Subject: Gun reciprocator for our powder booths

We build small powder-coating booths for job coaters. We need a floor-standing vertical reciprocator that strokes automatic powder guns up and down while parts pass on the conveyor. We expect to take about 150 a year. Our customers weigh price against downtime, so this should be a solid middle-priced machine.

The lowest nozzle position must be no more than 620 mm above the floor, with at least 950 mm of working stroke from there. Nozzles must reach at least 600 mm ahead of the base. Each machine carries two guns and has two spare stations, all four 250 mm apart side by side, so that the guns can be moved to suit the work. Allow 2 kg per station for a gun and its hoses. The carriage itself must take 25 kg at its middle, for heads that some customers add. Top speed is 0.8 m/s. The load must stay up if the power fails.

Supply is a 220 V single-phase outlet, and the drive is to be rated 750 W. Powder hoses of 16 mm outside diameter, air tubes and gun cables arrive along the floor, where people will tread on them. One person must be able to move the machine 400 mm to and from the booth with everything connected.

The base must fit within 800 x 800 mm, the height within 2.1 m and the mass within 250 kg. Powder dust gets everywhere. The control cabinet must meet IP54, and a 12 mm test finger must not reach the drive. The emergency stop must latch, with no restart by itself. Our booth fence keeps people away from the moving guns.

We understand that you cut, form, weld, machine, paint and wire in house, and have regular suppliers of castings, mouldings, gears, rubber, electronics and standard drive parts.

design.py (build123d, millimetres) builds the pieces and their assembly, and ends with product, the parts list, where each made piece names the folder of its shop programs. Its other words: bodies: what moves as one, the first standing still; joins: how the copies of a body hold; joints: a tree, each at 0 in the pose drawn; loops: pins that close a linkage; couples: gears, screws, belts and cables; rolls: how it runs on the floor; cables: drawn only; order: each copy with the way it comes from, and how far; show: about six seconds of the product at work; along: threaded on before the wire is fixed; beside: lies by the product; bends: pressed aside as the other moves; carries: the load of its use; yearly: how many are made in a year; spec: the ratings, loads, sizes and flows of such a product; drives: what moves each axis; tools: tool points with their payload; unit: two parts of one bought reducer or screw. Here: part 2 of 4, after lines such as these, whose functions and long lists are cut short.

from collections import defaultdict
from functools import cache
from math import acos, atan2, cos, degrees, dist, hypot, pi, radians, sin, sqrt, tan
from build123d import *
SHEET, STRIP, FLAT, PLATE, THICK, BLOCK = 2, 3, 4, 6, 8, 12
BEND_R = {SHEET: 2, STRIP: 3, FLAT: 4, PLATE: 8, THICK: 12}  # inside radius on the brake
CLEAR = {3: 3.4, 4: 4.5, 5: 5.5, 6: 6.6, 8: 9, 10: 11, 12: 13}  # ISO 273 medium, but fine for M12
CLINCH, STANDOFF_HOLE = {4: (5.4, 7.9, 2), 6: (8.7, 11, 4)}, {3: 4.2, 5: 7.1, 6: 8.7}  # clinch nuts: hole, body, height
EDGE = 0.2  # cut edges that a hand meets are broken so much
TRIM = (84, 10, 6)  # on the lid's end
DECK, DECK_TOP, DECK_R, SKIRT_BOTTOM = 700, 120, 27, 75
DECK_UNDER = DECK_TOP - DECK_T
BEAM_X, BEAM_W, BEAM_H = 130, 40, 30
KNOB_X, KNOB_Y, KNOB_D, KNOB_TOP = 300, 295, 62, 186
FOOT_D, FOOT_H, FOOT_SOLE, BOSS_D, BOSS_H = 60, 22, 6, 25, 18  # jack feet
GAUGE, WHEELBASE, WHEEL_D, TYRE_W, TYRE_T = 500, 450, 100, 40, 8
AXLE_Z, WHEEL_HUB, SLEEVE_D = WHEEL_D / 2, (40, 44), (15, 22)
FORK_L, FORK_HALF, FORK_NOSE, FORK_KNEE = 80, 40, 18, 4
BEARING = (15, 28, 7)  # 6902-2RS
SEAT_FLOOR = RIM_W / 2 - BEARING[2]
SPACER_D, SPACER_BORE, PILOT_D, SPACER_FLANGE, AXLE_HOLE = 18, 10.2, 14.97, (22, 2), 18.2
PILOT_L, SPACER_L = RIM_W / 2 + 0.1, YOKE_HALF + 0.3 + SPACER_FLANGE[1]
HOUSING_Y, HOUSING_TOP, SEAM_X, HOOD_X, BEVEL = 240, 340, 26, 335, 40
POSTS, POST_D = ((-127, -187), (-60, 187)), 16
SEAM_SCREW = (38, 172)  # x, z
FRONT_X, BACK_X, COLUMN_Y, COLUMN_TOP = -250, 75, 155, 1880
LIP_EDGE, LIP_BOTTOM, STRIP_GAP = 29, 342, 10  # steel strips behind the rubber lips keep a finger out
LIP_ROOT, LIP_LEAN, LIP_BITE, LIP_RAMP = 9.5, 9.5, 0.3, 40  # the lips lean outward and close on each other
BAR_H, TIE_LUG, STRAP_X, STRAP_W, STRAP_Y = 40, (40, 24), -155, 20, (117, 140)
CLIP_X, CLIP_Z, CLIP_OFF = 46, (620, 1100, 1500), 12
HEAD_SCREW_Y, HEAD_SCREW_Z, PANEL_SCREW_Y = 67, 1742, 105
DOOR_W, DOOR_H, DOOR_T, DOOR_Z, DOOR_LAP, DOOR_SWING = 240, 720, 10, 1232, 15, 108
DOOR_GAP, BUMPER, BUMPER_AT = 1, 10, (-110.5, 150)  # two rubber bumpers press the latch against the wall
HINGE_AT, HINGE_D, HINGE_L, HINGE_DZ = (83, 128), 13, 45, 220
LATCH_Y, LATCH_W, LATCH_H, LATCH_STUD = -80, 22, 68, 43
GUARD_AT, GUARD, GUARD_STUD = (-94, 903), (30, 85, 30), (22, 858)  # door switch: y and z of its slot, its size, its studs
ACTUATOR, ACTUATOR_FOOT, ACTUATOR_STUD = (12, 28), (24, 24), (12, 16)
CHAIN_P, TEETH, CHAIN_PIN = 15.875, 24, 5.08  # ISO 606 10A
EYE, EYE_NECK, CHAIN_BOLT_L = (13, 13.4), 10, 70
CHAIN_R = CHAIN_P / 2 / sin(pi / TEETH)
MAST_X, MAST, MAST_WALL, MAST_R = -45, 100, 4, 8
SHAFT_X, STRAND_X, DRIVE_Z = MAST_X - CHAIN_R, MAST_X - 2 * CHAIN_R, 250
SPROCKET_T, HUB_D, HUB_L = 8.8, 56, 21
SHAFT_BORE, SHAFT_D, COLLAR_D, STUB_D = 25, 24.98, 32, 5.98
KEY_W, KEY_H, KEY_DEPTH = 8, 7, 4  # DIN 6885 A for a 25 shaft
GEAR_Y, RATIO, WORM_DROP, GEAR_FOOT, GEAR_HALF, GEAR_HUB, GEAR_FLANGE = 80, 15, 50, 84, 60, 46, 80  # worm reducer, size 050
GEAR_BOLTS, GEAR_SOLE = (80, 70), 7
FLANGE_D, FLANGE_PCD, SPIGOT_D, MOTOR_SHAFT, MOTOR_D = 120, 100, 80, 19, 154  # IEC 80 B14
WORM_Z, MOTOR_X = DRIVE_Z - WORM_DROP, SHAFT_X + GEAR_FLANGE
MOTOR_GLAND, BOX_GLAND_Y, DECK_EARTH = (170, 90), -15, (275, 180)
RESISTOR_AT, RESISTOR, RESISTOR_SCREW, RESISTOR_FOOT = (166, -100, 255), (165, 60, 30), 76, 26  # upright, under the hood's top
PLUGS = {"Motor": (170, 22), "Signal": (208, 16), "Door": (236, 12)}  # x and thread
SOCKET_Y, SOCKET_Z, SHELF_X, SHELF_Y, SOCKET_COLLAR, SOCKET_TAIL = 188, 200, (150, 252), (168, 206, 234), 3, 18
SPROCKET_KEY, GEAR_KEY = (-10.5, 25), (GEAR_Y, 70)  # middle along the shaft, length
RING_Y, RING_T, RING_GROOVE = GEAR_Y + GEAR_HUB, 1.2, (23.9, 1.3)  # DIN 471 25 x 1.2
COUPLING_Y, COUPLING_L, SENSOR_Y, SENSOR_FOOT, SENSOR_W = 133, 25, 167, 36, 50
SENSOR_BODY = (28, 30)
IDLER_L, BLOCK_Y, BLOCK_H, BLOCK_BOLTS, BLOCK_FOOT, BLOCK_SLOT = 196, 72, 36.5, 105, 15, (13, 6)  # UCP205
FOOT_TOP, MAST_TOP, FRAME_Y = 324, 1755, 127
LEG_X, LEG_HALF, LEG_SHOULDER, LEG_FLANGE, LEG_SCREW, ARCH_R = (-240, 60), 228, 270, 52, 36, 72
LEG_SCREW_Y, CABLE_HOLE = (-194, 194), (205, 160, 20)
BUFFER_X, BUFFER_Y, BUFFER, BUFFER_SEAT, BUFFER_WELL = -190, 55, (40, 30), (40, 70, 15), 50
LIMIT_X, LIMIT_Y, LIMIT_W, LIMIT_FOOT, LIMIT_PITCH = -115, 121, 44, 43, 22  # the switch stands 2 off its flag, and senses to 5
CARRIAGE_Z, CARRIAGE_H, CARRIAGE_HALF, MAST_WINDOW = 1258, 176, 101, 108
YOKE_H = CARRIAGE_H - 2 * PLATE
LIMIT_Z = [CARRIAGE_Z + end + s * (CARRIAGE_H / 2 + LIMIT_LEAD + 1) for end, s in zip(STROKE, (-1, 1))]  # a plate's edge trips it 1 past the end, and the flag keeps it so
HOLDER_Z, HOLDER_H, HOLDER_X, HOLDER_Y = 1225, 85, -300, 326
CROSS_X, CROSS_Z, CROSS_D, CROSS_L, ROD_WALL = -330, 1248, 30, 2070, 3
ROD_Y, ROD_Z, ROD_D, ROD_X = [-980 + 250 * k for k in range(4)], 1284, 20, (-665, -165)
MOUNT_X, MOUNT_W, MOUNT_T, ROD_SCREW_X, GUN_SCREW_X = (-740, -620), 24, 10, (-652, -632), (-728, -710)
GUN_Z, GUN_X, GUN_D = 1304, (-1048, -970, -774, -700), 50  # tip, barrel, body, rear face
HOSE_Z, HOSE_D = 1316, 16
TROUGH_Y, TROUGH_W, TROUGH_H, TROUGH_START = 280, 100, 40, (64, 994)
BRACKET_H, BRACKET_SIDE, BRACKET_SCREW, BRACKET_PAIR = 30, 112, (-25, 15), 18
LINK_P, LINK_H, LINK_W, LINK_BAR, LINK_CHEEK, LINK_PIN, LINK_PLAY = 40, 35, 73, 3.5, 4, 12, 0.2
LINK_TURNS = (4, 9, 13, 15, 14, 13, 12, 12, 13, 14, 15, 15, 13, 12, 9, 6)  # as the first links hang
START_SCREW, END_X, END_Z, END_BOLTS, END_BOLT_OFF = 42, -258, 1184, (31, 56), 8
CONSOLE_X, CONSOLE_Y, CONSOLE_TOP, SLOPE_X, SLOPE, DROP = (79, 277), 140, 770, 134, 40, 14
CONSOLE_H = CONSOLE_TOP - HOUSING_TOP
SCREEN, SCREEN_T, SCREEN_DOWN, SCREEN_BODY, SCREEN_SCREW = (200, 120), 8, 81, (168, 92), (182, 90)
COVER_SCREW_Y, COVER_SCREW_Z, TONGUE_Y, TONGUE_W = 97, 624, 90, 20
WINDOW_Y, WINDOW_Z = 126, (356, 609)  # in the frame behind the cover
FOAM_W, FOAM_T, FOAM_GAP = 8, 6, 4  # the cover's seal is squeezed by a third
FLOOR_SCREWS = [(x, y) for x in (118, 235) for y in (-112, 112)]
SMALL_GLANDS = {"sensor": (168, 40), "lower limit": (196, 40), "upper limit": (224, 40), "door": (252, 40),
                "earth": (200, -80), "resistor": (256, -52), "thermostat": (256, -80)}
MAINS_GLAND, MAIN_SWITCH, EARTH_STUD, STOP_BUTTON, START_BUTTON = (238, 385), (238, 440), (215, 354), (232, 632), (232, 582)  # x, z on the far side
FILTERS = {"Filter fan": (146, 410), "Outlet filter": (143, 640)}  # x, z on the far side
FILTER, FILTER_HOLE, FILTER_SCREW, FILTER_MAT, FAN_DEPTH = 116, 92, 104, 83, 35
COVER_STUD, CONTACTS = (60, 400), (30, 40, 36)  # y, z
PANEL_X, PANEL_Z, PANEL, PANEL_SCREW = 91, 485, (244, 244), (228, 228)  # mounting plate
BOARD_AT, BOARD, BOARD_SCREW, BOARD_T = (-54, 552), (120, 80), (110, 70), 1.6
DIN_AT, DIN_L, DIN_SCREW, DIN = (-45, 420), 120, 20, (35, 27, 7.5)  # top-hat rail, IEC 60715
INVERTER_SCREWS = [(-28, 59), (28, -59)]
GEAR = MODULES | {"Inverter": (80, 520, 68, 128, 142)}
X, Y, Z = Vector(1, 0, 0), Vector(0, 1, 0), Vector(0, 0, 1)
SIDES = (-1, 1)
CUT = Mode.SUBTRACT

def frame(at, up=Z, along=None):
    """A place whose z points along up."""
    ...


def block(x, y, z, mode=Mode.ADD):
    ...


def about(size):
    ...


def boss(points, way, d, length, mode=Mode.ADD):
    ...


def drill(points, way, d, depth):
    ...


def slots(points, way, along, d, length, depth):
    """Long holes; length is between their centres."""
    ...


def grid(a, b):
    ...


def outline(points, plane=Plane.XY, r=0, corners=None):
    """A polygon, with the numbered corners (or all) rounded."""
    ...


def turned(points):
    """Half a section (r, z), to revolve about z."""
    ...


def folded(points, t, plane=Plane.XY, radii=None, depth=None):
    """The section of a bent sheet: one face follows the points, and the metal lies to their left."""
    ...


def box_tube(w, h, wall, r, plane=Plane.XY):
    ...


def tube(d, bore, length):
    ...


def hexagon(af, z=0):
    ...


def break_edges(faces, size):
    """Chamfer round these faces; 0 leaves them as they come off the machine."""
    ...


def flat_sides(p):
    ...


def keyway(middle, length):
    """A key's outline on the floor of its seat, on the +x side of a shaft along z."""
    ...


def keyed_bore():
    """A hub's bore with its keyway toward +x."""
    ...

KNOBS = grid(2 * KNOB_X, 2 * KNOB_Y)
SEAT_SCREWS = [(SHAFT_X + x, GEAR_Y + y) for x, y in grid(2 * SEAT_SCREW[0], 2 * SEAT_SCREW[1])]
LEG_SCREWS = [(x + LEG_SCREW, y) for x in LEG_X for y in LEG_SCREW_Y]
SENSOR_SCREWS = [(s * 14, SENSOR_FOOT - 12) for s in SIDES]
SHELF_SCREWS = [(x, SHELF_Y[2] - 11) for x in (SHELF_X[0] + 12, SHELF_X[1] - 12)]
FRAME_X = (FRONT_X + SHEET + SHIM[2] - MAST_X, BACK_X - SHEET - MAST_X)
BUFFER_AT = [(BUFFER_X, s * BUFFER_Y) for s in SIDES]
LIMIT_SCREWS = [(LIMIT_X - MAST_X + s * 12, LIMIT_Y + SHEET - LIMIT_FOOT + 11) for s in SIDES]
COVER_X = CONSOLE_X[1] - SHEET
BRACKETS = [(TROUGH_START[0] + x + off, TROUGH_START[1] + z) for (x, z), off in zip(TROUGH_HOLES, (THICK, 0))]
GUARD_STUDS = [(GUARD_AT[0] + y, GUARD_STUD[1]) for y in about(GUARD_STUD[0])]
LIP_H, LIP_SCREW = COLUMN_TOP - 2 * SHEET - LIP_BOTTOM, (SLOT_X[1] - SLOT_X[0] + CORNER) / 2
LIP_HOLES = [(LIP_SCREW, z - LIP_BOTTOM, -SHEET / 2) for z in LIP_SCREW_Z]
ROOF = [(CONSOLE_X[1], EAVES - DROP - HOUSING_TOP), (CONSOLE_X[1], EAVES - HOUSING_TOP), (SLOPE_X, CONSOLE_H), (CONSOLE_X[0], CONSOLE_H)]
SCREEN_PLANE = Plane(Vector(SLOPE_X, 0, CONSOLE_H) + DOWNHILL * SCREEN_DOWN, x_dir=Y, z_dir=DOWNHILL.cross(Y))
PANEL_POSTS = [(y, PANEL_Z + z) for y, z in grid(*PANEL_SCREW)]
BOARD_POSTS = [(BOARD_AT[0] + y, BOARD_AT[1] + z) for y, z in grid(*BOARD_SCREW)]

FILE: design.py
DRIVE_SCREWS = [(GEAR["Inverter"][0] + y, GEAR["Inverter"][1] + z) for y, z in INVERTER_SCREWS]
DIN_SCREWS = [(DIN_AT[0] + s * DIN_SCREW, DIN_AT[1]) for s in SIDES]
FILTER_SCREWS = [(x + a, z + b) for x, z in FILTERS.values() for a, b in grid(FILTER_SCREW, FILTER_SCREW)]
SEAL_X = COVER_X - FOAM_GAP


@cache
def make_console_shell():
    """Front wall and both sides."""
    front, top = CONSOLE_X[0], CONSOLE_H - SHEET
    with BuildPart() as p:
        extrude(folded([(COVER_X, CONSOLE_Y), (front, CONSOLE_Y), (front, -CONSOLE_Y), (COVER_X, -CONSOLE_Y)], SHEET), amount=top, dir=Z)
        ridge = SLOPE_X - SHEET * tan(radians(SLOPE / 2))
        gable = [(front - 1, -1), (COVER_X, -1), (COVER_X, top - (COVER_X - ridge) * tan(radians(SLOPE))), (ridge, top), (front - 1, top)]
        extrude(outline(gable, Plane.XZ, BEND_R[SHEET], (2, 3)), amount=CONSOLE_Y, both=True, mode=Mode.INTERSECT)
        drill([(front, y, z - HOUSING_TOP) for y, z in PANEL_POSTS], X, STANDOFF_HOLE[5], SHEET)
        for (x, z), d in ((MAINS_GLAND, 16.2), (MAIN_SWITCH, 22.3), (STOP_BUTTON, 22.3), (START_BUTTON, 22.3), (EARTH_STUD, 5)):  # 22.3 to IEC 60947-5-1
            drill([(x, CONSOLE_Y, z - HOUSING_TOP)], -Y, d, SHEET)
        with BuildSketch(Plane.XZ.offset(-CONSOLE_Y)):
            with Locations(*[(x, z - HOUSING_TOP) for x, z in FILTERS.values()]):
                RectangleRounded(FILTER_HOLE, FILTER_HOLE, 2)
        extrude(amount=SHEET, mode=CUT)
        drill([(x, CONSOLE_Y, z - HOUSING_TOP) for x, z in FILTER_SCREWS], -Y, CLINCH[4][0], SHEET)
    return p.part


@cache
def make_console_roof(edge=EDGE):
    with BuildPart() as p:
        extrude(folded(ROOF, SHEET, Plane.XZ), amount=CONSOLE_Y, both=True)
        break_edges(p.faces().filter_by(Axis.Y) + p.faces().group_by(Axis.Z)[0] + p.faces().group_by(Axis.X)[0], edge)
        with BuildSketch(SCREEN_PLANE):
            RectangleRounded(SCREEN_BODY[0] + 1, SCREEN_BODY[1] + 1, 2)
            with GridLocations(*SCREEN_SCREW, 2, 2):
                Circle(CLEAR[4] / 2)
        extrude(amount=-SHEET, mode=CUT)
    return p.part


@cache
def make_console_floor():
    with BuildPart() as p:
        block((CONSOLE_X[0] + SHEET, COVER_X), (SHEET - CONSOLE_Y, CONSOLE_Y - SHEET), (0, SHEET))
        chamfer(p.edges().filter_by(Axis.Z).group_by(Axis.X)[0], 1.2)
        drill(FLOOR_SCREWS, Z, CLINCH[6][0], SHEET)
        drill(SMALL_GLANDS.values(), Z, 12.2, SHEET)
        drill([MOTOR_GLAND], Z, 16.2, SHEET)
    return p.part


@cache
def make_console_frame():
    """Stands back from the shell's edge by the seal's squeezed thickness."""
    top = CONSOLE_H - (SEAL_X - SLOPE_X) * tan(radians(SLOPE)) - SHEET / cos(radians(SLOPE))
    with BuildPart() as p:
        block((SHEET - CONSOLE_Y, CONSOLE_Y - SHEET), (SHEET, top), (0, FLAT))
        with BuildSketch():
            with Locations((0, sum(WINDOW_Z) / 2 - HOUSING_TOP)):
                RectangleRounded(2 * WINDOW_Y, WINDOW_Z[1] - WINDOW_Z[0], 3)
        extrude(amount=FLAT, mode=CUT)
        drill([(s * COVER_SCREW_Y, COVER_SCREW_Z - HOUSING_TOP) for s in SIDES], Z, STANDOFF_HOLE[6], FLAT)
    return p.part


@cache
def make_console_cover(edge=EDGE):
    """Its two tongues stand in the hood."""
    with BuildPart() as p:
        block((-CONSOLE_Y, CONSOLE_Y), (0.5, ROOF[0][1] - 0.5), (0, STRIP))
        for s in SIDES:
            block((s * TONGUE_Y - TONGUE_W / 2, s * TONGUE_Y + TONGUE_W / 2), (-4, 0.5), (0, STRIP))
        break_edges(flat_sides(p), edge)
        drill([(s * COVER_SCREW_Y, COVER_SCREW_Z - HOUSING_TOP) for s in SIDES], Z, CLEAR[6], STRIP)
        drill([(COVER_STUD[0], COVER_STUD[1] - HOUSING_TOP)], Z, 5, STRIP)
    return p.part


@cache
def make_mounting_plate():
    with BuildPart() as p:
        with BuildSketch():
            RectangleRounded(*PANEL, 4)
        extrude(amount=SHEET)
        drill(grid(*PANEL_SCREW), Z, CLEAR[5], SHEET)
        drill([(y, z - PANEL_Z) for y, z in BOARD_POSTS], Z, STANDOFF_HOLE[3], SHEET)
        drill([(y, z - PANEL_Z) for y, z in DRIVE_SCREWS + DIN_SCREWS], Z, CLINCH[4][0], SHEET)
    return p.part


@cache
def make_control_board():
    with BuildPart() as p:
        with BuildSketch():
            Rectangle(*BOARD)
        extrude(amount=BOARD_T)
        drill(grid(*BOARD_SCREW), Z, 3.2, BOARD_T)
    return p.part


# Bought: fasteners

CAP_HEAD = {3: (5.5, 2.5), 4: (7, 3), 5: (8.5, 4), 6: (10, 5), 8: (13, 6), 10: (16, 8)}  # head, key
BUTTON_HEAD = {3: (5.7, 1.65, 2), 4: (7.6, 2.2, 2.5), 5: (9.5, 2.75, 3), 6: (10.5, 3.3, 4)}  # head, height, key
NUT = {3: (5.5, 2.4), 4: (7, 3.2), 5: (8, 4.7), 8: (13, 6.8), 10: (16, 8.4), 12: (18, 10.8), 16: (24, 14.8)}  # across flats, height
HEX_HEAD = {6: (10, 4)}  # across flats, height
NYLOCK = {3: 4, 4: 5, 5: 6.2, 8: 9.2, 10: 11.4}
LARGE_WASHER, WASHER = (18, 6.4, 1.6), (20, 10.5, 2)  # ISO 7093 for M6, ISO 7089 for M10


def shank(d, length):
    return [(0, -length), (d / 2 - 0.5, -length), (d / 2, 0.5 - length), (d / 2, 0)]


@cache
def make_cap_screw(d, length):
    head, key = CAP_HEAD[d]
    with BuildPart() as p:
        revolve(turned(shank(d, length) + [(head / 2, 0), (head / 2, 0.9 * d), (head / 2 - 0.1 * d, d), (0, d)]), Axis.Z)
        extrude(hexagon(key, d), amount=-0.55 * d, mode=CUT)
    return p.part


@cache
def make_button_screw(d, length):
    head, high, key = BUTTON_HEAD[d]
    with BuildPart() as p:
        with BuildSketch(Plane.XZ):
            with BuildLine():
                Polyline((0.22 * head, high), (0, high), *shank(d, length), (head / 2, 0), (head / 2, 0.15 * high))
                RadiusArc((head / 2, 0.15 * high), (0.22 * head, high), -0.6 * head)
            make_face()
        revolve(axis=Axis.Z)
        extrude(hexagon(key, high), amount=-0.6 * high, mode=CUT)
    return p.part


@cache
def make_hex_bolt(d, length):
    af, high = HEX_HEAD[d]
    with BuildPart() as p:
        extrude(hexagon(af), amount=high)
        edge = 0.06 * af
        revolve(turned([(0, 0), (af / 2, 0), (0.6 * af, edge), (0.6 * af, high - edge), (af / 2, high), (0, high)]), Axis.Z, mode=Mode.INTERSECT)
        revolve(turned(shank(d, length) + [(0, 0)]), Axis.Z)
    return p.part


@cache
def make_tapping_screw(d, length):
    with BuildPart() as p:
        revolve(turned([(0, -length), (0.1 * d, -length), (d / 2, 0.8 * d - length), (d / 2, 0), (3.3, 0), (3.3, 1.7), (2.2, 2.9), (0, 2.9)]), Axis.Z)
        for w, h in ((3.4, 0.8), (0.8, 3.4)):
            block(about(w), about(h), (1.3, 2.9), CUT)
    return p.part


@cache
def make_set_screw(d, length):
    with BuildPart() as p:
        revolve(turned(shank(d, length) + [(0, 0)]), Axis.Z)
        extrude(hexagon(d / 2), amount=-0.4 * length, mode=CUT)
    return p.part


@cache
def make_threaded_rod(d, length):
    with BuildPart() as p:
        revolve(turned(shank(d, length) + [(0, 0)]), Axis.Z)
    return p.part


@cache
def make_stud(d, length):
    with BuildPart() as p:
        boss([(0, 0, 0)], Z, d, length)
    return p.part


@cache
def make_nut(d, high=None, af=None, collar=0):
    af, high = af or NUT[d][0], high or NUT[d][1]
    with BuildPart() as p:
        extrude(hexagon(af), amount=high)
        edge = 0.06 * af
        revolve(turned([(0, 0), (af / 2, 0), (0.6 * af, edge), (0.6 * af, high - edge), (af / 2, high), (0, high)]), Axis.Z, mode=Mode.INTERSECT)
        if collar:
            boss([(0, 0, high)], Z, 0.9 * af, collar - high)
        Hole(d / 2)
    return p.part


@cache
def make_clinch_nut(d):
    hole, body, high = CLINCH[d]
    with BuildPart() as p:
        revolve(turned([(d / 2, -0.9), (hole / 2, -0.9), (hole / 2, 0), (body / 2, 0), (body / 2, high), (d / 2, high)]), Axis.Z)
    return p.part


@cache
def make_key(length):
    with BuildPart() as p:
        extrude(keyway(0, length), amount=KEY_H)
    return p.part


@cache
def make_retaining_ring():
    with BuildPart() as p:
        add(tube(30, RING_GROOVE[0], RING_T))
        with BuildSketch():
            with Locations((13.9, -4), (13.9, 4)):
                Circle(2.4)
                Circle(1, mode=CUT)
            Circle(RING_GROOVE[0] / 2, mode=CUT)
        extrude(amount=RING_T)
        block((0, 20), about(3), (0, RING_T), CUT)
    return p.part


@cache
def make_gland(d, bore):
    with BuildPart() as p:
        revolve(turned([(0, -8), (d / 2, -8), (d / 2, 5.5), (d * 2 / 3, 5.5), (d * 2 / 3, 8 + 0.75 * d), (d / 2, 13 + 0.75 * d), (0, 13 + 0.75 * d)]), Axis.Z)
        extrude(hexagon(d + 3), amount=3.5)
        Hole(bore / 2)
    return p.part


@cache
def make_tube_plug(d):
    with BuildPart() as p:
        inside = d / 2 - ROD_WALL + 0.2
        revolve(turned([(0, -10), (inside - 1, -10), (inside, -9), (inside, 0), (d / 2 + 0.5, 0), (d / 2 + 0.5, 3), (d / 2 - 1.5, 5), (0, 5)]), Axis.Z)
    return p.part


@cache
def make_rod_cap():
    with BuildPart() as p:
        r = ROD_D / 2
        revolve(turned([(0, 0), (r - 0.2, 0), (r - 0.2, -9), (r + 0.4, -10), (r + 1.2, -10), (r + 1.2, 1), (r, 2), (0, 2)]), Axis.Z)
    return p.part


@cache
def make_edge_trim():
    """From the edge of the sheet that it grips, which lies toward -x."""
    long, wide, high = TRIM
    with BuildPart() as p:
        block((2 - wide, 2), about(long), about(high))
        fillet(p.edges().filter_by(Axis.Y).group_by(Axis.X)[-1], 2)
        block((-wide, 0), about(long), about(SHEET - 0.2), CUT)
    return p.part


@cache
def make_slot_lip(hand):
    """x from the slot's middle; the lip leans toward hand * z."""
    def section(y, tip):
        lean = sqrt(LIP_ROOT ** 2 + LIP_LEAN ** 2 - (LIP_ROOT - tip) ** 2)
        line = [(LIP_EDGE, 0), (LIP_ROOT, 0), (tip - LIP_BITE, hand * lean)]
        return outline([(x, z - SHEET / 2) for x, z in line] + [(x, z + SHEET / 2) for x, z in reversed(line)], Plane.XZ.offset(-y))

    low, high = (HOLDER_Z - LIP_BOTTOM + z for z in about(HOLDER_H))
    stations = ((0, 0), (low - LIP_RAMP, 0), (low, PLATE / 2), (high, PLATE / 2), (high + LIP_RAMP, 0), (LIP_H, 0))
    with BuildPart() as p:
        loft([section(*station) for station in stations], ruled=True)
        drill(LIP_HOLES, Z, CLEAR[4], SHEET)
    return p.part


@cache
def make_bumper():
    with BuildPart() as p:
        revolve(turned([(0, 0), (BUMPER / 2, 0), (0.42 * BUMPER, -BUMPER), (0, -BUMPER)]), Axis.Z)
    return p.part


@cache
def make_cable_bush():
    with BuildPart() as p:
        r = CABLE_HOLE[2] / 2
        revolve(turned([(r - 2, 2), (r + 2, 2), (r + 2, 0), (r + 0.2, 0), (r + 0.2, -PLATE - 1), (r - 1, -PLATE - 3), (r - 2, -PLATE - 3)]), Axis.Z)
    return p.part


@cache
def make_cable_clip():
    """From its sticky face; the cable runs along y."""
    with BuildPart() as p:
        block(about(20), about(20), (0, 2))
        block(about(3), about(8), (2, CLIP_OFF))
        boss([(0, -4, CLIP_OFF)], Y, 8, 8)
        drill([(0, -4, CLIP_OFF)], Y, 4.4, 8)
        block(about(2.5), about(8), (CLIP_OFF, CLIP_OFF + 4), CUT)
    return p.part


# Bought: running gear

BEARING_SPLIT = 19.2


@cache
def make_inner_ring():
    return tube(BEARING_SPLIT, BEARING[0], BEARING[2])


@cache
def make_outer_ring():
    with BuildPart() as p:
        add(tube(BEARING[1], BEARING_SPLIT + 0.1, BEARING[2]))
        chamfer(p.edges().filter_by(GeomType.CIRCLE).group_by(SortBy.RADIUS)[-1], 0.3)
    return p.part


@cache
def make_wheel():
    """A polyurethane tread on a dished centre; the bearings in its hub are left undrawn."""
    r, w, (hub, long), bore = WHEEL_D / 2, TYRE_W / 2, WHEEL_HUB, SLEEVE_D[0] / 2 + 0.05
    half = [(r, w - 4), (r - 4, w), (r - TYRE_T - 4, w), (r - TYRE_T - 7, 5), (hub / 2 + 3, 5), (hub / 2, long / 2), (bore, long / 2)]
    with BuildPart() as p:
        revolve(turned(half + [(x, -z) for x, z in reversed(half)]), Axis.Z)
    return p.part


@cache
def make_wheel_sleeve():
    """Runs through the wheel's bearings and fills the fork."""
    (pilot, collar), hub, end = SLEEVE_D, WHEEL_HUB[1] / 2 + 0.1, FORK_HALF - FLAT
    half = [(pilot / 2, hub), (collar / 2, hub), (collar / 2, end - 1), (collar / 2 - 1, end), (SPACER_BORE / 2 + 0.5, end), (SPACER_BORE / 2, end - 0.5)]
    with BuildPart() as p:
        revolve(turned(half + [(x, -z) for x, z in reversed(half)]), Axis.Z)
    return p.part


@cache
def make_jack_foot():
    # Its socket swivels in the rubber-soled pad; drawn as one
    with BuildPart() as p:
        revolve(turned([(0, 0), (FOOT_D / 2 - 1, 0), (FOOT_D / 2, 1), (FOOT_D / 2, FOOT_SOLE), (13, FOOT_H - 6), (11, FOOT_H), (0, FOOT_H)]), Axis.Z)
        drill([(0, 0, FOOT_H)], -Z, 12, FOOT_H - FOOT_SOLE)
    return p.part


KNOB_H, KNOB_THREAD, KNOB_SCREW = 36, 18, 160


@cache
def make_star_knob():
    """DIN 6336."""
    with BuildPart() as p:
        with BuildSketch(Plane.XY.offset(KNOB_H - 15)) as star:
            Circle(KNOB_D / 2)
            with PolarLocations(KNOB_D / 2 + 4, 7):
                Circle(10, mode=CUT)
            fillet(star.vertices(), 3)
        extrude(amount=15)
        chamfer(p.faces().sort_by(Axis.Z)[-1].edges(), 1.5)
        revolve(turned([(0, 0), (12, 0), (13, 12), (21, KNOB_H - 15), (0, KNOB_H - 15)]), Axis.Z)
        drill([(0, 0, 0)], Z, 12, KNOB_THREAD)
    return p.part


@cache
def make_buffer():
    with BuildPart() as p:
        boss([(0, 0, 0)], Z, *BUFFER)
        fillet(p.edges().filter_by(GeomType.CIRCLE).sort_by(Axis.Z)[-1], 4)
        boss([(0, 0, 0)], -Z, 8, 10)
    return p.part


FLANGE_BOLTS = grid(FLANGE_PCD / sqrt(2), FLANGE_PCD / sqrt(2))
WHEEL_PITCH_D, WORM_PITCH_D, GEAR_HUB_D, GEAR_FLANGE_T, GEAR_WAIST, GEAR_W = 75, 24, 40, 7, 58, 85


@cache
def make_reducer_case():
    """About the output, which lies along y; the worm runs below it along x."""
    worm, neck = (0, 0, -WORM_DROP), GEAR_FLANGE - GEAR_FLANGE_T
    with BuildPart() as p:
        with BuildSketch(Plane.XZ):
            with Locations((0, (GEAR_HALF - GEAR_FOOT) / 2)):
                RectangleRounded(2 * GEAR_HALF, GEAR_HALF + GEAR_FOOT, 10)
        extrude(amount=GEAR_WAIST / 2, both=True)
        for z in ((-GEAR_FOOT, GEAR_SOLE - GEAR_FOOT), (GEAR_HALF - GEAR_SOLE, GEAR_HALF)):
            block(about(100), about(GEAR_W), z)
        boss([(0, -40, 0)], Y, 85, 80)
        boss([(0, -43.5, 0)], Y, 70, 87)
        bell = [(GEAR_HALF, 0), (GEAR_HALF, 24), (neck, 32), (neck, FLANGE_D / 2), (GEAR_FLANGE, FLANGE_D / 2),
                (GEAR_FLANGE, SPIGOT_D / 2), (GEAR_FLANGE - 3.5, SPIGOT_D / 2), (GEAR_FLANGE - 3.5, 0)]
        revolve(outline(bell, Plane.XY.offset(-WORM_DROP)), Axis(worm, X))
        drill([(0, -20, 0)], Y, 82, 40)
        drill([(0, -GEAR_HUB, 0)], Y, GEAR_HUB_D + 0.1, 2 * GEAR_HUB)
        drill([(-53, 0, -WORM_DROP)], X, 40.1, 98)
        drill([worm], X, 30.1, GEAR_FLANGE)
        for a, b in grid(2, 2):
            block((a * 24, a * GEAR_HALF), (b * 25, b * GEAR_W), (GEAR_SOLE - GEAR_FOOT, 40 - GEAR_FOOT), CUT)
        drill([(x, y, -GEAR_FOOT) for x, y in grid(*GEAR_BOLTS)], Z, 8.5, GEAR_SOLE)
        drill([(GEAR_FLANGE, y, z - WORM_DROP) for y, z in FLANGE_BOLTS], -X, CLEAR[6], GEAR_FLANGE_T)
    return p.part


def motor_key(grow=0):
    block((0, MOTOR_SHAFT / 2 + 2.5 + grow), about(6), (-36, -4 + 20 * grow), CUT if grow else Mode.ADD)


@cache
def make_reducer_worm():
    """Along z from the flange's face, with its two bearings and the socket for the motor's shaft."""
    steps = [(-133, 40), (-121, WORM_PITCH_D), (-49, 40), (-35, 30), (-5, 0)]
    with BuildPart() as p:
        for (z0, d), (z1, _) in zip(steps, steps[1:]):
            boss([(0, 0, z0)], Z, d, z1 - z0)
        drill([(0, 0, 0)], -Z, MOTOR_SHAFT, 42)
        motor_key(0.3)
    return p.part


@cache
def make_reducer_wheel():
    with BuildPart() as p:
        Cylinder(GEAR_HUB_D / 2, 2 * GEAR_HUB)
        Cylinder(WHEEL_PITCH_D / 2, 22)
        Cylinder(26, 40)
        extrude(keyed_bore(), amount=GEAR_HUB, both=True, mode=CUT)
    return p.part


MOTOR_FLANGE_T, MOTOR_L, BOX_Z, BOX_GLAND = 14, 310, (141, 211), 16
FAN_Z = MOTOR_L - 36


@cache
def make_motor_stator():
    """Along z from the flange's face; the terminal box on +x. The brake lies under the fan's cowl."""
    with BuildPart() as p:
        r = MOTOR_D / 2
        revolve(turned([(0, -3), (SPIGOT_D / 2, -3), (SPIGOT_D / 2, 0), (FLANGE_D / 2, 0), (FLANGE_D / 2, MOTOR_FLANGE_T + 4), (r - 14, 45),
                        (r - 10, 45), (r - 10, 212), (r, 212), (r, MOTOR_L - 12), (r - 12, MOTOR_L), (0, MOTOR_L)]), Axis.Z)
        with BuildSketch(Plane.XY.offset(50)):
            with PolarLocations(r - 6, 24, 7.5):
                Rectangle(11.6, 3)
        extrude(amount=162)
        block((60, GEAR_Y - BOX_GLAND_Y + 20), about(76), BOX_Z)
        boss([(GEAR_Y - BOX_GLAND_Y, 0, BOX_Z[1])], Z, 20, BOX_GLAND)
        for d, z0, z1 in ((20.1, -4, FAN_Z), (75.6, 65, 175), (132, FAN_Z - 4, MOTOR_L - 4)):
            drill([(0, 0, z0)], Z, d, z1 - z0)
        with BuildSketch(Plane.XY.offset(MOTOR_L)):
            with PolarLocations(38, 12):
                SlotOverall(38, 7)
        extrude(amount=-4, mode=CUT)
        drill(FLANGE_BOLTS, Z, 6, MOTOR_FLANGE_T)
    return p.part


@cache
def make_motor_rotor():
    with BuildPart() as p:
        for d, z0, z1 in ((MOTOR_SHAFT, -40, 0), (20, 0, FAN_Z + 16), (40, 65, 175), (75, 80, 160), (120, FAN_Z + 16, FAN_Z + 20)):
            boss([(0, 0, z0)], Z, d, z1 - z0)
        with BuildSketch(Plane.XY.offset(FAN_Z)):
            with PolarLocations(34, 7):
                Rectangle(50, 2)
        extrude(amount=16)
        motor_key()
    return p.part


SET_SCREW_Z = -(SPROCKET_T / 2 + HUB_L / 2)


@cache
def make_sprocket():
    with BuildPart() as p:
        with BuildSketch():
            Circle(CHAIN_R + 4.5)
            with PolarLocations(CHAIN_R, TEETH):
                Circle(5.12, mode=CUT)
                Polygon((-2.3, -4.55), (6, -8.6), (6, 8.6), (-2.3, 4.55), align=None, mode=CUT)
        extrude(amount=SPROCKET_T / 2, both=True)
        boss([(0, 0, -SPROCKET_T / 2)], -Z, HUB_D, HUB_L)
        extrude(keyed_bore(), amount=2 * HUB_L, both=True, mode=CUT)
        drill([(0, 0, SET_SCREW_Z)], X, 8, HUB_D / 2)
    return p.part


@cache
def make_chain(front, rear):
    """One length in its own plane, hanging from its shaft by so many pitches on each side. It ends in connecting links."""
    wrap = [2 * pi * k / TEETH for k in range(TEETH // 2)]
    joints = [(-CHAIN_R, -k * CHAIN_P) for k in range(front, 0, -1)] + [(-CHAIN_R * cos(a), CHAIN_R * sin(a)) for a in wrap]
    joints += [(CHAIN_R, -k * CHAIN_P) for k in range(rear + 1)]
    with BuildPart() as inner:
        with BuildSketch(Plane.XY.offset(4.7), Plane.XY.offset(-6.8)):
            SlotCenterToCenter(CHAIN_P, 15)
        extrude(amount=2.1)
        with GridLocations(CHAIN_P, 0, 2, 1):
            Cylinder(10.16 / 2, 9.4)
    with BuildPart() as outer:
        with BuildSketch(Plane.XY.offset(6.8), Plane.XY.offset(-8.9)):
            SlotCenterToCenter(CHAIN_P, 13)
        extrude(amount=2.1)
        for s in SIDES:
            boss([(x, 0, s * 8.9) for x in about(CHAIN_P)], Z * s, 5, 2)
    links = [Location(((a[0] + b[0]) / 2, (a[1] + b[1]) / 2), degrees(atan2(b[1] - a[1], b[0] - a[0]))) for a, b in zip(joints, joints[1:])]
    with BuildPart() as pins:
        boss([(*at, -6.8) for at in (joints[0], joints[-1])], Z, CHAIN_PIN, 2 * 6.8)
    with BuildPart() as p:
        add([pins.part, *(at * (inner if k % 2 else outer).part for k, at in enumerate(links))], clean=False)
    return p.part


@cache
def make_chain_bolt():
    """From its eye, which is as wide as an inner link."""
    d, wide = EYE
    with BuildPart() as p:
        revolve(turned(shank(10, CHAIN_BOLT_L) + [(0, 0)]), Axis.Z)
        block(about(d), about(wide), (-EYE_NECK, 0))
        boss([(0, -wide / 2, 0)], Y, d, wide)
        drill([(0, -wide / 2, 0)], Y, CHAIN_PIN + 0.07, wide)
    return p.part


@cache
def make_pillow_block():
    """From the middle of its sole; the shaft lies along y."""
    with BuildPart() as p:
        with BuildSketch():
            RectangleRounded(140, 38, 12)
        extrude(amount=BLOCK_FOOT)
        with BuildSketch(Plane.XZ):
            Polygon((-41, BLOCK_FOOT), (41, BLOCK_FOOT), (32, BLOCK_H + 10), (-32, BLOCK_H + 10), align=None)
            with Locations((0, BLOCK_H)):
                Circle(35)
        extrude(amount=12, both=True)
        drill([(0, -20, BLOCK_H)], Y, 36.1, 40)
        drill([(0, -7, BLOCK_H)], Y, 44.1, 14)
        slots([(s * BLOCK_BOLTS / 2, 0) for s in SIDES], Z, X, *BLOCK_SLOT, BLOCK_FOOT)
    return p.part


INSERT_SCREW_Z = 17


@cache
def make_bearing_insert():
    with BuildPart() as p:
        boss([(0, 0, -13)], Z, 36, 35)
        Cylinder(22, 14)
        Hole(SHAFT_BORE / 2)
        drill([(0, 0, INSERT_SCREW_Z)], X, 6, 18)
    return p.part


COUPLING_SCREWS = (5, 20)


@cache
def make_coupling():
    with BuildPart() as p:
        add(tube(19, 6, COUPLING_L))
        for k, z in enumerate((9.5, 11.5, 13.5, 15.5)):
            block((-6 * (-1) ** k, 10 * (-1) ** k), about(20), (z - 0.3, z + 0.3), CUT)
        drill([(0, 0, z) for z in COUPLING_SCREWS], X, 4, 10)
    return p.part


@cache
def make_sensor_body():
    """From its mounting face; the bush points to -z."""
    with BuildPart() as p:
        boss([(0, 0, 0)], Z, *SENSOR_BODY)
        boss([(0, 0, 0)], -Z, 10, 9)
        boss([(0, 0, SENSOR_BODY[1])], Z, 7, 4)
        drill([(0, 0, -9)], Z, 6.1, 12)
        drill([(0, 0, 2)], Z, 16.1, 14)
    return p.part


@cache
def make_sensor_shaft():
    with BuildPart() as p:
        boss([(0, 0, 2)], -Z, 6, 24)
        boss([(0, 0, 2)], Z, 16, 14)
    return p.part


LIMIT_GRIP = 13


@cache
def make_limit_switch():
    """From its back; it senses toward -y."""
    with BuildPart() as p:
        block(about(36), (-18, 0), about(18))
        chamfer(p.edges().filter_by(Axis.X), 1)
        drill([(x, 0, 0) for x in about(LIMIT_PITCH)], -Y, CLEAR[3], 18)
        drill([(x, -LIMIT_GRIP, 0) for x in about(LIMIT_PITCH)], -Y, 6, 18)
    return p.part


# Bought: door fittings

LATCH_GRIP = DOOR_T + DOOR_GAP + SHEET


def hinge_half(z, rib):
    boss([(0, 0, z[0])], Z, HINGE_D, z[1] - z[0])
    block(*rib, z)


@cache
def make_hinge_pin():
    with BuildPart() as p:
        hinge_half((-HINGE_L, 0), ((BACK_X - HINGE_AT[0], 0), about(5)))
        boss([(0, 0, 0)], Z, 7.9, 25)
    return p.part


@cache
def make_hinge_socket():
    with BuildPart() as p:
        hinge_half((0, HINGE_L), ((-6, -2), (DOOR_W / 2 - HINGE_AT[1], 0)))
        drill([(0, 0, 0)], Z, 8, 27)
    return p.part


@cache
def make_latch_body():
    """From the door's face."""
    with BuildPart() as p:
        with BuildSketch(Plane.XY.offset(2)):
            RectangleRounded(LATCH_W, LATCH_H, 4)
        extrude(amount=-2 - LATCH_GRIP)
        block(about(LATCH_W), about(2 * LATCH_STUD + 14), (-SHEET - 2, -SHEET))
        drill([(0, s * LATCH_STUD, 0) for s in SIDES], -Z, CLEAR[4], DOOR_T)
        Hole(10.1 / 2)
    return p.part


@cache
def make_latch_cam():
    with BuildPart() as p:
        inside = -LATCH_GRIP
        boss([(0, 0, inside)], Z, 10, 2 - inside)
        with BuildSketch(Plane.XY.offset(2)):
            with Locations((0, -9)):
                SlotOverall(34, 14, rotation=90)
        extrude(amount=3)
        with BuildSketch(Plane.XY.offset(inside)):
            with Locations((-14, 0)):
                SlotOverall(46, 18)
        extrude(amount=-3)
    return p.part


@cache
def make_door_switch():
    """From the slot for its actuator, in the face that it is mounted on."""
    w, h, deep = GUARD
    with BuildPart() as p:
        block(about(w), (10 - h, 10), (-deep, 0))
        fillet(p.edges().filter_by(Axis.Z), 2)
        block(about(ACTUATOR[0] + 6), about(2 * SHEET), (-22, 0), CUT)
        drill([(y - GUARD_AT[0], z - GUARD_AT[1]) for y, z in GUARD_STUDS], -Z, CLEAR[4], deep)
    return p.part


@cache
def make_door_actuator():
    """From the door's inner face."""
    with BuildPart() as p:
        block(about(ACTUATOR_FOOT[0]), (-SHEET / 2, ACTUATOR_FOOT[1]), (-SHEET, 0))
        block(about(ACTUATOR[0]), about(SHEET), (-ACTUATOR[1], 0))
        drill([(0, -SHEET / 2, 6 - ACTUATOR[1])], Y, 6, SHEET)
        drill([(y, ACTUATOR_STUD[1]) for y in about(ACTUATOR_STUD[0])], -Z, CLEAR[4], SHEET)
    return p.part


# Bought: guns, along z from the rear face toward the nozzle; x points up

GUN_TIP, GUN_NOSE, GUN_JOINT = (GUN_X[3] - x for x in GUN_X[:3])
GUN_FOOT = ROD_Z - ROD_D / 2 - GUN_Z


@cache
def make_gun_body():
    with BuildPart() as p:
        revolve(turned([(0, 0), (19, 0), (23, 6), (23, GUN_JOINT - 14), (GUN_D / 2, GUN_JOINT - 12), (GUN_D / 2, GUN_JOINT), (15, GUN_JOINT), (15, GUN_JOINT + 15), (0, GUN_JOINT + 15)]), Axis.Z)
        block((GUN_FOOT, 0), about(22), (2, 38))
        boss([(HOSE_Z - GUN_Z, 0, 0)], -Z, 14, 18)
        boss([(-4, s * 9, 0) for s in SIDES], -Z, 10, 12)
        drill([(HOSE_Z - GUN_Z, 0, -18)], Z, 9, 50)
        drill([(0, 0, 28)], Z, 20, 8)
        drill([(0, 0, 28)], Z, 9, GUN_JOINT)
        drill([(GUN_FOOT, 0, GUN_X[3] - x) for x in GUN_SCREW_X], X, 5, 12)
    return p.part


@cache
def make_gun_barrel():
    with BuildPart() as p:
        revolve(turned([(15, GUN_JOINT), (GUN_D / 2, GUN_JOINT), (GUN_D / 2, GUN_JOINT + 30), (22, GUN_NOSE - 45), (18, GUN_NOSE - 5), (15, GUN_NOSE),
                        (9, GUN_NOSE), (9, GUN_NOSE - 15), (4.5, GUN_NOSE - 15), (4.5, GUN_JOINT + 15), (15, GUN_JOINT + 15)]), Axis.Z)
    return p.part


@cache
def make_gun_nozzle():
    with BuildPart() as p:
        revolve(turned([(4.5, GUN_NOSE - 15), (9, GUN_NOSE - 15), (9, GUN_NOSE), (13, GUN_NOSE), (12, GUN_TIP - 22), (10, GUN_TIP - 20), (10, GUN_TIP - 5),
                        (6, GUN_TIP), (0, GUN_TIP), (0, GUN_TIP - 6), (4.5, GUN_TIP - 10)]), Axis.Z)
        block(about(30), about(2), (GUN_TIP - 14, GUN_TIP), CUT)
    return p.part


# Bought: cable chain. A link lies along x from its hole to its pin, and folds about y

LINK_R, LINK_STEP = LINK_H / 2, LINK_W / 2 - LINK_CHEEK
LINK_INSIDE = LINK_STEP - LINK_CHEEK


def link_cheeks(y, x, pivot, clear_of=None):
    """A pair of cheeks, round about one pivot and hollowed for the neighbour at the other."""
    with BuildSketch() as cheek:
        with Locations((sum(x) / 2, 0)):
            Rectangle(x[1] - x[0], LINK_H)
        if pivot is not None:
            with Locations((pivot, 0)):
                Circle(LINK_R)
        if clear_of is not None:
            with Locations((clear_of, 0)):
                Circle(LINK_R + LINK_PLAY, mode=CUT)
    for start in (-y[0], y[1]):
        extrude(Plane.XZ.offset(start) * cheek.sketch, amount=y[1] - y[0], dir=Y)


def link_holes(x_end, clear_of=None):
    link_cheeks((LINK_STEP + LINK_PLAY, LINK_W / 2), (0, x_end), 0, clear_of)
    drill([(0, -LINK_W / 2, 0)], Y, LINK_PIN + LINK_PLAY, LINK_W)


def link_pins(x_start, at, clear_of=None):
    link_cheeks((LINK_INSIDE, LINK_STEP), (x_start, at), at, clear_of)
    for s in SIDES:
        boss([(at, s * LINK_STEP, 0)], Y * s, LINK_PIN, LINK_CHEEK)


def link_web(x):
    for s in SIDES:
        block(x, (s * LINK_INSIDE, s * LINK_W / 2), about(LINK_H))


def link_bar(x, s):
    block(x, (-LINK_INSIDE, LINK_INSIDE), (s * (LINK_R - LINK_BAR), s * LINK_R))


@cache
def make_chain_link():
    with BuildPart() as p:
        link_holes(LINK_P - 10, LINK_P)
        link_pins(10, LINK_P, 0)
        link_web((LINK_R + 0.5, LINK_P - LINK_R - 0.5))
        for s in SIDES:
            link_bar((12, LINK_P - 12), s)
    return p.part

@cache
def make_chain_start():
    with BuildPart() as p:
        link_pins(-START_SCREW - 14, 0)
        link_web((-START_SCREW - 14, -LINK_R - 0.5))
        link_bar((-START_SCREW - 14, 8 - START_SCREW), 1)
        drill([(-START_SCREW, s * BRACKET_PAIR, LINK_R) for s in SIDES], -Z, CLEAR[6], LINK_BAR)
    return p.part


@cache
def make_chain_end():
    with BuildPart() as p:
        link_holes(END_BOLTS[1] + 8)
        link_web((LINK_R + 0.5, END_BOLTS[1] + 8))
        link_bar((20, 40), -1)
        drill([(x, -LINK_W / 2, END_BOLT_OFF) for x in END_BOLTS], Y, 4.2, LINK_W)
    return p.part


START_AT = (TROUGH_START[0] - SHEET - LINK_R, BRACKETS[0][1] - START_SCREW)


def hang():
    """Pivots and headings of the cable chain: its last four links close the gap to the carriage in two straight pairs."""
    pivots, headings = [START_AT], []

    def lay(heading):
        headings.append(heading)
        pivots.append((pivots[-1][0] + LINK_P * cos(radians(heading)), pivots[-1][1] + LINK_P * sin(radians(heading))))

    for k in range(len(LINK_TURNS)):
        lay(-90 - sum(LINK_TURNS[:k + 1]))
    dx, dz = END_X - pivots[-1][0], END_Z - pivots[-1][1]
    chord, bow = degrees(atan2(dz, dx)) - 360, degrees(acos(hypot(dx, dz) / (4 * LINK_P)))
    for heading in (chord + bow, chord + bow, chord - bow, chord - bow):
        lay(heading)
    return pivots, headings


# Bought: electrics, from the face that they are mounted on


@cache
def make_din_rail():
    with BuildPart() as p:
        brim, crown, high = DIN
        block(about(DIN_L), about(crown), (0, high))
        block(about(DIN_L), about(brim), (high - 1, high))
        block(about(DIN_L), about(crown - 2), (1, high), CUT)
        drill([(s * DIN_SCREW, 0) for s in SIDES], Z, CLEAR[4], 1)
    return p.part


@cache
def make_module(name):
    """A rail-mounted housing to DIN 43880, with a stepped front for its terminals."""
    _, _, w, h, deep = GEAR[name]
    brim, crown, high = DIN
    with BuildPart() as p:
        block(about(w), about(h), (2, deep * 0.75))
        block(about(w), about(45), (2, deep))
        block(about(w), about(brim), (high - 1, high), CUT)
        block(about(w), about(brim - 1.2), (0, high), CUT)
        for s in SIDES:  # a sprung claw under each edge of the rail
            block(about(w), (s * (brim / 2 - 1), s * brim / 2), (high, 24), CUT)
            block(about(w), (s * (brim / 2 + 1.5), s * (brim / 2 + 3)), (0, 24), CUT)
    return p.part


@cache
def make_inverter():
    _, _, w, h, deep = GEAR["Inverter"]
    with BuildPart() as p:
        block(about(w), about(h), (0, deep * 0.7))
        block(about(w), about(h * 0.6), (0, deep))
        with BuildSketch(Plane.XZ):
            with Locations((0, 24)), GridLocations(8, 0, 5, 1):
                Rectangle(5, 36)
        extrude(amount=h / 2, both=True, mode=CUT)
        for x, y in INVERTER_SCREWS:
            block((x - 6, x + 6), (y - 6, y + 6), (4, deep), CUT)
        drill(INVERTER_SCREWS, Z, 5, 4)
        boss([(0, -10, deep)], Z, 20, 5)
    return p.part


@cache
def make_braking_resistor():
    long, wide, high = RESISTOR
    with BuildPart() as p:
        block(about(long - 24), about(wide), (0, high))
        chamfer(p.edges().filter_by(Axis.X).group_by(Axis.Z)[-1], 4)
        block(about(long), about(wide), (0, 2))
        drill([(s * RESISTOR_SCREW, 0) for s in SIDES], Z, CLEAR[4], 2)
    return p.part


def louvre():
    """A filter's frame and grille, with the room for its mat. The grille's hinge is left out"""
    body = FILTER_HOLE - 1
    with BuildSketch() as flange:
        RectangleRounded(FILTER, FILTER, 5)
    extrude(flange.sketch, amount=4)
    block(about(body), about(body), (-10, 8))
    block(about(FILTER_MAT), about(FILTER_MAT), (-10, 5), CUT)
    slots([(0, y, 5) for y in range(-36, 37, 8)], Z, X, 5, body - 18, 3)
    drill(grid(FILTER_SCREW, FILTER_SCREW), Z, CLEAR[4], 4)


@cache
def make_outlet_filter():
    with BuildPart() as p:
        louvre()
    return p.part


@cache
def make_filter_mat():
    with BuildPart() as p:
        block(about(FILTER_MAT), about(FILTER_MAT), (-5, 5))
    return p.part


@cache
def make_filter_fan():
    with BuildPart() as p:
        louvre()
        block(about(86), about(86), (-FAN_DEPTH, -10))
        drill([(0, 0, -10)], -Z, 78, FAN_DEPTH)
        boss([(0, 0, -FAN_DEPTH)], Z, 32, 22)
        with BuildSketch(Plane.XY.offset(-FAN_DEPTH)):
            with PolarLocations(28, 12):
                Rectangle(26, 2)
        extrude(amount=3)
    return p.part


def plug_length(d):
    return 2 * d + 8


def insert(d, z, mode):
    """Its flat lets a plug in one way only."""
    with BuildSketch(Plane.XY.offset(z)) as sketch:
        Circle(d / 2)
        with Locations((d - 1.5, 0)):
            Rectangle(d, d, mode=CUT)
    extrude(sketch.sketch, amount=8, mode=mode)


@cache
def make_socket(d):
    with BuildPart() as p:
        boss([(0, 0, -SOCKET_TAIL)], Z, d, SOCKET_TAIL + SOCKET_COLLAR + 10)
        extrude(hexagon(d + 4), amount=SOCKET_COLLAR)
        insert(d - 4.8, SOCKET_COLLAR + 2, CUT)
    return p.part


@cache
def make_plug(d):
    """From the socket's collar; its ring screws onto the socket."""
    r, long = d / 2, plug_length(d)
    with BuildPart() as p:
        revolve(turned([(r + 0.5, 0), (r + 4, 0), (r + 4, 14), (r + 2, 14), (r + 2, long - 10), (r - 1, long), (0, long), (0, 10), (r, 10), (r, 0.5)]), Axis.Z)
        insert(d - 5, 2.5, Mode.ADD)
    return p.part


@cache
def make_cover_seal():
    """As it comes off the roll; the frame squeezes it."""
    with BuildPart() as p:
        extrude(box_tube(2 * (WINDOW_Y + 1 + FOAM_W), WINDOW_Z[1] - WINDOW_Z[0] + 2 * (1 + FOAM_W), FOAM_W, FOAM_W + 3), amount=FOAM_T)
    return p.part


GASKET, GASKET_W = (193, 113), 3  # on its middle line, outside the screws
GASKET_T, GASKET_SEAT = 1.5, 1.2  # flat seals, free and squeezed


@cache
def make_sealing_washer(d):
    return tube(round(1.25 * d), d, GASKET_T)


def gasket(width):
    return box_tube(GASKET[0] + width, GASKET[1] + width, width, 4 + width / 2)


@cache
def make_screen_gasket():
    with BuildPart() as p:
        extrude(gasket(GASKET_W), amount=GASKET_T)
    return p.part


@cache
def make_touch_screen():
    with BuildPart() as p:
        with BuildSketch():
            RectangleRounded(*SCREEN, 5)
        extrude(amount=SCREEN_T)
        chamfer(p.faces().sort_by(Axis.Z)[-1].edges(), 1.5)
        block(about(154), about(86), (SCREEN_T - 0.8, SCREEN_T), CUT)
        with BuildSketch():
            RectangleRounded(*SCREEN_BODY, 2)
        extrude(amount=-28)
        extrude(gasket(GASKET_W + 1), amount=GASKET_SEAT, mode=CUT)
        drill(grid(*SCREEN_SCREW), Z, 4, SCREEN_T - 1)
    return p.part


def panel_barrel():
    boss([(0, 0, 0)], -Z, 22, 12)
    boss([(0, 0, 0)], -Z, 20, 22)


@cache
def make_contact_block():
    """Clips onto the barrel behind its nut."""
    w, h, deep = CONTACTS
    with BuildPart() as p:
        block(about(w), about(h), (-12 - deep, -12))
        drill([(0, 0, -12)], -Z, 20, 10)
    return p.part


@cache
def make_main_switch():
    with BuildPart() as p:
        panel_barrel()
        boss([(0, 0, 0)], Z, 29, 12)
        block(about(7), about(28), (12, 26))
    return p.part


@cache
def make_stop_button():
    with BuildPart() as p:
        panel_barrel()
        revolve(turned([(0, 0), (14.5, 0), (14.5, 10), (11, 10), (11, 18), (20, 20), (20, 26), (12, 31), (0, 32)]), Axis.Z)
    return p.part


@cache
def make_start_button():
    """Its ring stands above the button."""
    with BuildPart() as p:
        panel_barrel()
        boss([(0, 0, 0)], Z, 29, 10)
        drill([(0, 0, 10)], -Z, 22, 3)
        boss([(0, 0, 7)], Z, 20, 2)
    return p.part


@cache
def make_mains_plug():
    """It lies on the floor, its pins toward -x."""
    with BuildPart() as p:
        revolve(outline([(0, 0), (0, 7), (-18, 9), (-30, 18), (-55, 18), (-55, 0)]), Axis.X)
        boss([(-55, s * 9.5, 0) for s in SIDES], -X, 4.8, 19)
    return p.part


# Where each copy sits, on which body, and at which step it goes in

places, bodies, joins, order = defaultdict(list), defaultdict(list, base=[]), [], []


def fit(piece, place, body="base"):
    places[piece].append(place)
    bodies[body].append(f"{piece}-{len(places[piece])}")
    return bodies[body][-1]


def put(copies, way=None, travel=60):
    step = {"put": copies if isinstance(copies, list) else [copies]}
    return step | {"from": list(way), "travel": travel} if way else step


def lead(copy, *moves):
    """A copy that goes in by several moves, given from its place outward."""
    return {"put": [copy], "path": [list(move) for move in moves]}


def group(name, *steps):
    order.append({"group": name, "steps": list(steps)})
    return "@" + name


def join(how, one, *others):
    joins.extend([one, other, how] for other in others)


def fasten(piece, points, out, body="base", to=None, then=(), travel=None):
    """Screws, nuts or studs that go in from the side that out points to."""
    copies = [fit(piece, frame(p, out), body) for p in points]
    for copy in copies if to else ():
        join("press", to, copy)
    size = piece.rpartition("x")[2]
    travel = travel or (float(size) + 5 if size.isdigit() else 20)
    return {"put": copies, "path": [list(move) for move in (out * travel, *then)]} if then else put(copies, out, travel)


def pressed(piece, points, inward, to, body="base"):
    """Studs and standoffs, pressed through a sheet from its far face."""
    return fasten(piece, points, inward, body, to) | {"from": list(-inward)}


def axle(name, piece, at, way, carrier, then=()):
    """A roller with its bearings, as a group, and the steps of its spacers and bolt."""
    def along(offset, s=1):
        return frame(at + way * offset * s, way * s)

    rim_ = fit(piece, along(0), name)
    pairs = [[fit("Bearing outer ring", along(SEAT_FLOOR, s), name), fit("Bearing inner ring", along(SEAT_FLOOR, s), carrier)] for s in SIDES]
    join("press", rim_, *(pair[0] for pair in pairs))
    unit = group(name, put(rim_), put(pairs[0], -way, 20), put(pairs[1], way, 20))
    return unit, [lead(fit("Axle spacer", along(0, -1), carrier), way * -SPACER_L, *then), put(fit("Axle spacer", along(0), carrier), way, SPACER_L),
                  fasten("Cap screw M10x100", [at + way * SPACER_L], way, carrier), fasten("Lock nut M10", [at - way * SPACER_L], -way, carrier, then=then)]


def earth_stud(piece, at, inward, sheet, body="base", t=SHEET):
    """A flush stud and the nut for its ring lug."""
    return [pressed(piece, [at], inward, sheet, body), fasten("Lock nut M5", [Vector(at) + inward * t], inward, body)]


def shaft_frame(y, z):
    """On a sprocket's axis, with the keys upward."""
    return frame((SHAFT_X, y, z), Y, Z)


def sprocket_steps(z, body):
    return [put(fit("Sprocket key", shaft_frame(SPROCKET_KEY[0], z), body), Z, 20), put(fit("Sprocket", shaft_frame(0, z), body), -Y, 130),
            fasten("Set screw M8x12", [(SHAFT_X, SET_SCREW_Z, z + SHAFT_BORE / 2 + KEY_H - KEY_DEPTH + 12)], Z, body)]


# Every screw of the drive, the mast and the carriage that has no lock nut goes in with thread locker

# 1. The platform is welded, and gets its wheels and jack feet.
deck = fit("Deck", Pos(0, 0, DECK_UNDER))
wheel_axles = [Vector(x, y, AXLE_Z) for x, y in grid(WHEELBASE, GAUGE)]
forks = [fit("Fork", Pos(at)) for at in wheel_axles]
beams = [fit("Beam", frame((s * BEAM_X, 0, DECK_UNDER - BEAM_H / 2), Y)) for s in SIDES]
skirts = [fit("Skirt", Pos(0, 0, SKIRT_BOTTOM) * Rot(0, 0, a)) for a in (0, 180)]
posts = [fit("Housing post", Pos(*at, DECK_TOP)) for at in POSTS]
lugs = [fit("Hood lug", frame((SEAM_SCREW[0], s * (HOUSING_Y - SHEET - THICK / 2) + THICK / 2, DECK_TOP), -Y)) for s in SIDES]
bosses = [fit("Knob boss", Pos(*at, DECK_UNDER - BOSS_H)) for at in KNOBS]
join("weld", deck, *forks, *beams, *bosses, *skirts, *posts, *lugs)
steps = [put(deck), put(forks + beams + bosses, -Z), *(put(skirt, -Z) for skirt in skirts), put(posts + lugs, Z)]
for k, at in enumerate(wheel_axles, 1):
    out = Y * (1 if at.Y > 0 else -1)
    steps += [put([fit("Wheel", frame(at, Y), f"wheel {k}"), fit("Wheel sleeve", frame(at, Y))], -Z, 120),
              fasten("Cap screw M10x100", [at + out * FORK_HALF], out), fasten("Lock nut M10", [at - out * FORK_HALF], -out)]
KNOB_ROD_TOP = KNOB_TOP - KNOB_H + KNOB_THREAD
for k, (x, y) in enumerate(KNOBS, 1):
    body = f"knob {k}"
    knob = [fit("Knob screw", Pos(x, y, KNOB_ROD_TOP), body), fit("Star knob", Pos(x, y, KNOB_TOP - KNOB_H), body)]
    join("press", *knob)  # the grip is moulded onto its screw
    steps += [put(knob, Z, KNOB_SCREW),
              put(fit("Nut M12", Pos(x, y, FOOT_H), body), -Z, 40), put(fit("Jack foot", Pos(x, y, 0), body), -Z, 30)]
order.append(put(group("platform", *steps)))

# 2. Motor, reducer, shaft and sprocket are joined on their seat and screwed down, and the sockets beside them.
motor_frame = frame((MOTOR_X, GEAR_Y, WORM_Z), X, -Y)
reducer = [fit("Reducer case", Pos(SHAFT_X, GEAR_Y, DRIVE_Z)), fit("Reducer worm", motor_frame, "rotor"), fit("Reducer wheel", shaft_frame(GEAR_Y, DRIVE_Z), "drive shaft")]
motor = [fit("Motor stator", motor_frame), fit("Motor rotor", motor_frame, "rotor")]
shaft = group("drive shaft", put(fit("Drive shaft", shaft_frame(0, DRIVE_Z), "drive shaft")), put(fit("Reducer key", shaft_frame(GEAR_KEY[0], DRIVE_Z), "drive shaft"), Z, 20))
steps = [put(reducer), put(motor, X)]
for y, z in FLANGE_BOLTS:
    steps.append(fasten("Hex bolt M6x16", [(MOTOR_X - GEAR_FLANGE_T, GEAR_Y + y, WORM_Z + z)], -X, then=[Y * y], travel=17))
feet = [Vector(SHAFT_X + x, GEAR_Y + y, DRIVE_Z - GEAR_FOOT) for x, y in grid(*GEAR_BOLTS)]
gearmotor = group("gearmotor", *steps, put(fit("Gear seat", Pos(SHAFT_X, GEAR_Y, DECK_TOP)), -Z), fasten("Cap screw M8x25", [p - Z * FLAT for p in feet], -Z),
                  *(fasten("Lock nut M8", [p + Z * GEAR_SOLE], Z, then=[Y * (p.Y - GEAR_Y)]) for p in feet))
order += [put(gearmotor, Z, 260), fasten("Cap screw M8x16", [(*at, DECK_TOP + FLAT) for at in SEAT_SCREWS], Z), put(shaft, -Y, 150),
          put(fit("Retaining ring", shaft_frame(RING_Y, DRIVE_Z), "drive shaft"), Y, 25), *sprocket_steps(DRIVE_Z, "drive shaft"),
          fasten("Button screw M5x8", [(*DECK_EARTH, DECK_TOP)], Z)]
SOCKET_NUTS = {22: "Panel nut", 16: "Gland nut M16", 12: "Gland nut M12"}
steps = [put(fit("Socket bracket", Pos(0, 0, DECK_TOP)))]
for name, (x, d) in PLUGS.items():
    steps += [fasten(f"{name} socket", [(x, SOCKET_Y, SOCKET_Z)], Z), fasten(SOCKET_NUTS[d], [(x, SOCKET_Y, SOCKET_Z - SHEET)], -Z)]
order += [put(group("sockets", *steps), Z, 100), fasten("Button screw M6x8", [(*at, DECK_TOP + SHEET) for at in SHELF_SCREWS], Z)]

# 3. The position sensor is coupled to the shaft's far end.
sensor = [fit("Sensor body", shaft_frame(SENSOR_Y + SHEET, DRIVE_Z)), fit("Sensor shaft", shaft_frame(SENSOR_Y + SHEET, DRIVE_Z), "drive shaft")]
sensor = group("sensor", put(fit("Sensor bracket", Pos(SHAFT_X, SENSOR_Y, DECK_TOP))), put(sensor, Y, 30), fasten("Sensor nut", [(SHAFT_X, SENSOR_Y, DRIVE_Z)], -Y))
order += [put(fit("Coupling", shaft_frame(COUPLING_Y, DRIVE_Z), "drive shaft"), Y, 25), put(sensor, Y, 40),
          fasten("Button screw M6x8", [(SHAFT_X + x, SENSOR_Y + y, DECK_TOP + SHEET) for x, y in SENSOR_SCREWS], Z),
          fasten("Set screw M4x6", [(SHAFT_X, COUPLING_Y + y, DRIVE_Z + 3 + 6) for y in COUPLING_SCREWS], Z, "drive shaft")]


def end_fittings(z, s, buffer_z):
    """Buffers and limit switch on the foot (s = 1) or under the head."""
    place, switch_z = frame((LIMIT_X, LIMIT_Y, z), Z * s, X * s), LIMIT_Z[s < 0]
    unit = group("lower limit" if s > 0 else "upper limit", put(fit("Switch bracket", place)), put(fit("Limit switch", place * Pos(0, 0, abs(switch_z - z))), Z * s),
                 *(fasten(piece, [(LIMIT_X + x, LIMIT_Y + y, switch_z) for x in about(LIMIT_PITCH)], out)
                   for piece, y, out in (("Cap screw M3x20", -LIMIT_GRIP, -Y), ("Lock nut M3", SHEET, Y))))
    return [fasten("Buffer", [(*at, buffer_z) for at in BUFFER_AT], Z * s, travel=30), put(unit, Z * s),
            fasten("Button screw M5x10", [(MAST_X + x, y, z + s * SHEET) for x, y in LIMIT_SCREWS], Z * s)]


# 4. The welded stand comes down over the gearmotor.
foot = fit("Mast foot", Pos(MAST_X, 0, FOOT_TOP - BLOCK))
mast = fit("Mast", Pos(MAST_X, 0, FOOT_TOP))
legs = [fit(piece, Pos(x, 0, DECK_TOP)) for piece, x in zip(("Stand leg", "Motor leg"), LEG_X)]
seats = [fit("Buffer seat", Pos(*at, FOOT_TOP - BLOCK - BUFFER_SEAT[2])) for at in BUFFER_AT]
risers = [fit("Riser", frame((MAST_X + x, s * PANEL_SCREW_Y, FOOT_TOP), inward.cross(Z), inward)) for x, inward in zip(FRAME_X, (X, -X)) for s in SIDES]
risers += [fit("Strap post", Pos(STRAP_X, s * STRAP_Y[0], FOOT_TOP)) for s in SIDES]
join("weld", foot, mast, *seats, *legs, *risers)
bush = fasten("Cable bush", [(LEG_X[1] + PLATE, *CABLE_HOLE[:2])], X, to=legs[1])
order.append(put(group("stand", put(foot), put(mast, Z), put(seats, -Z), put(legs, -Z), put(risers, Z), bush, *end_fittings(FOOT_TOP, 1, FOOT_TOP - BLOCK)), Z, 280))
order.append(fasten("Cap screw M8x16", [(*at, DECK_TOP + PLATE) for at in LEG_SCREWS], Z))

# 5. The carriage slides onto the mast.
centre = Vector(MAST_X, 0, CARRIAGE_Z)
plates = [fit("Carriage plate", Pos(MAST_X, 0, z), "carriage") for z in (CARRIAGE_Z - CARRIAGE_H / 2, CARRIAGE_Z + YOKE_H / 2)]
faces = (X, Y, -X, -Y)
yokes = [fit("Yoke", frame(centre, Z, out), "carriage") for out in faces]
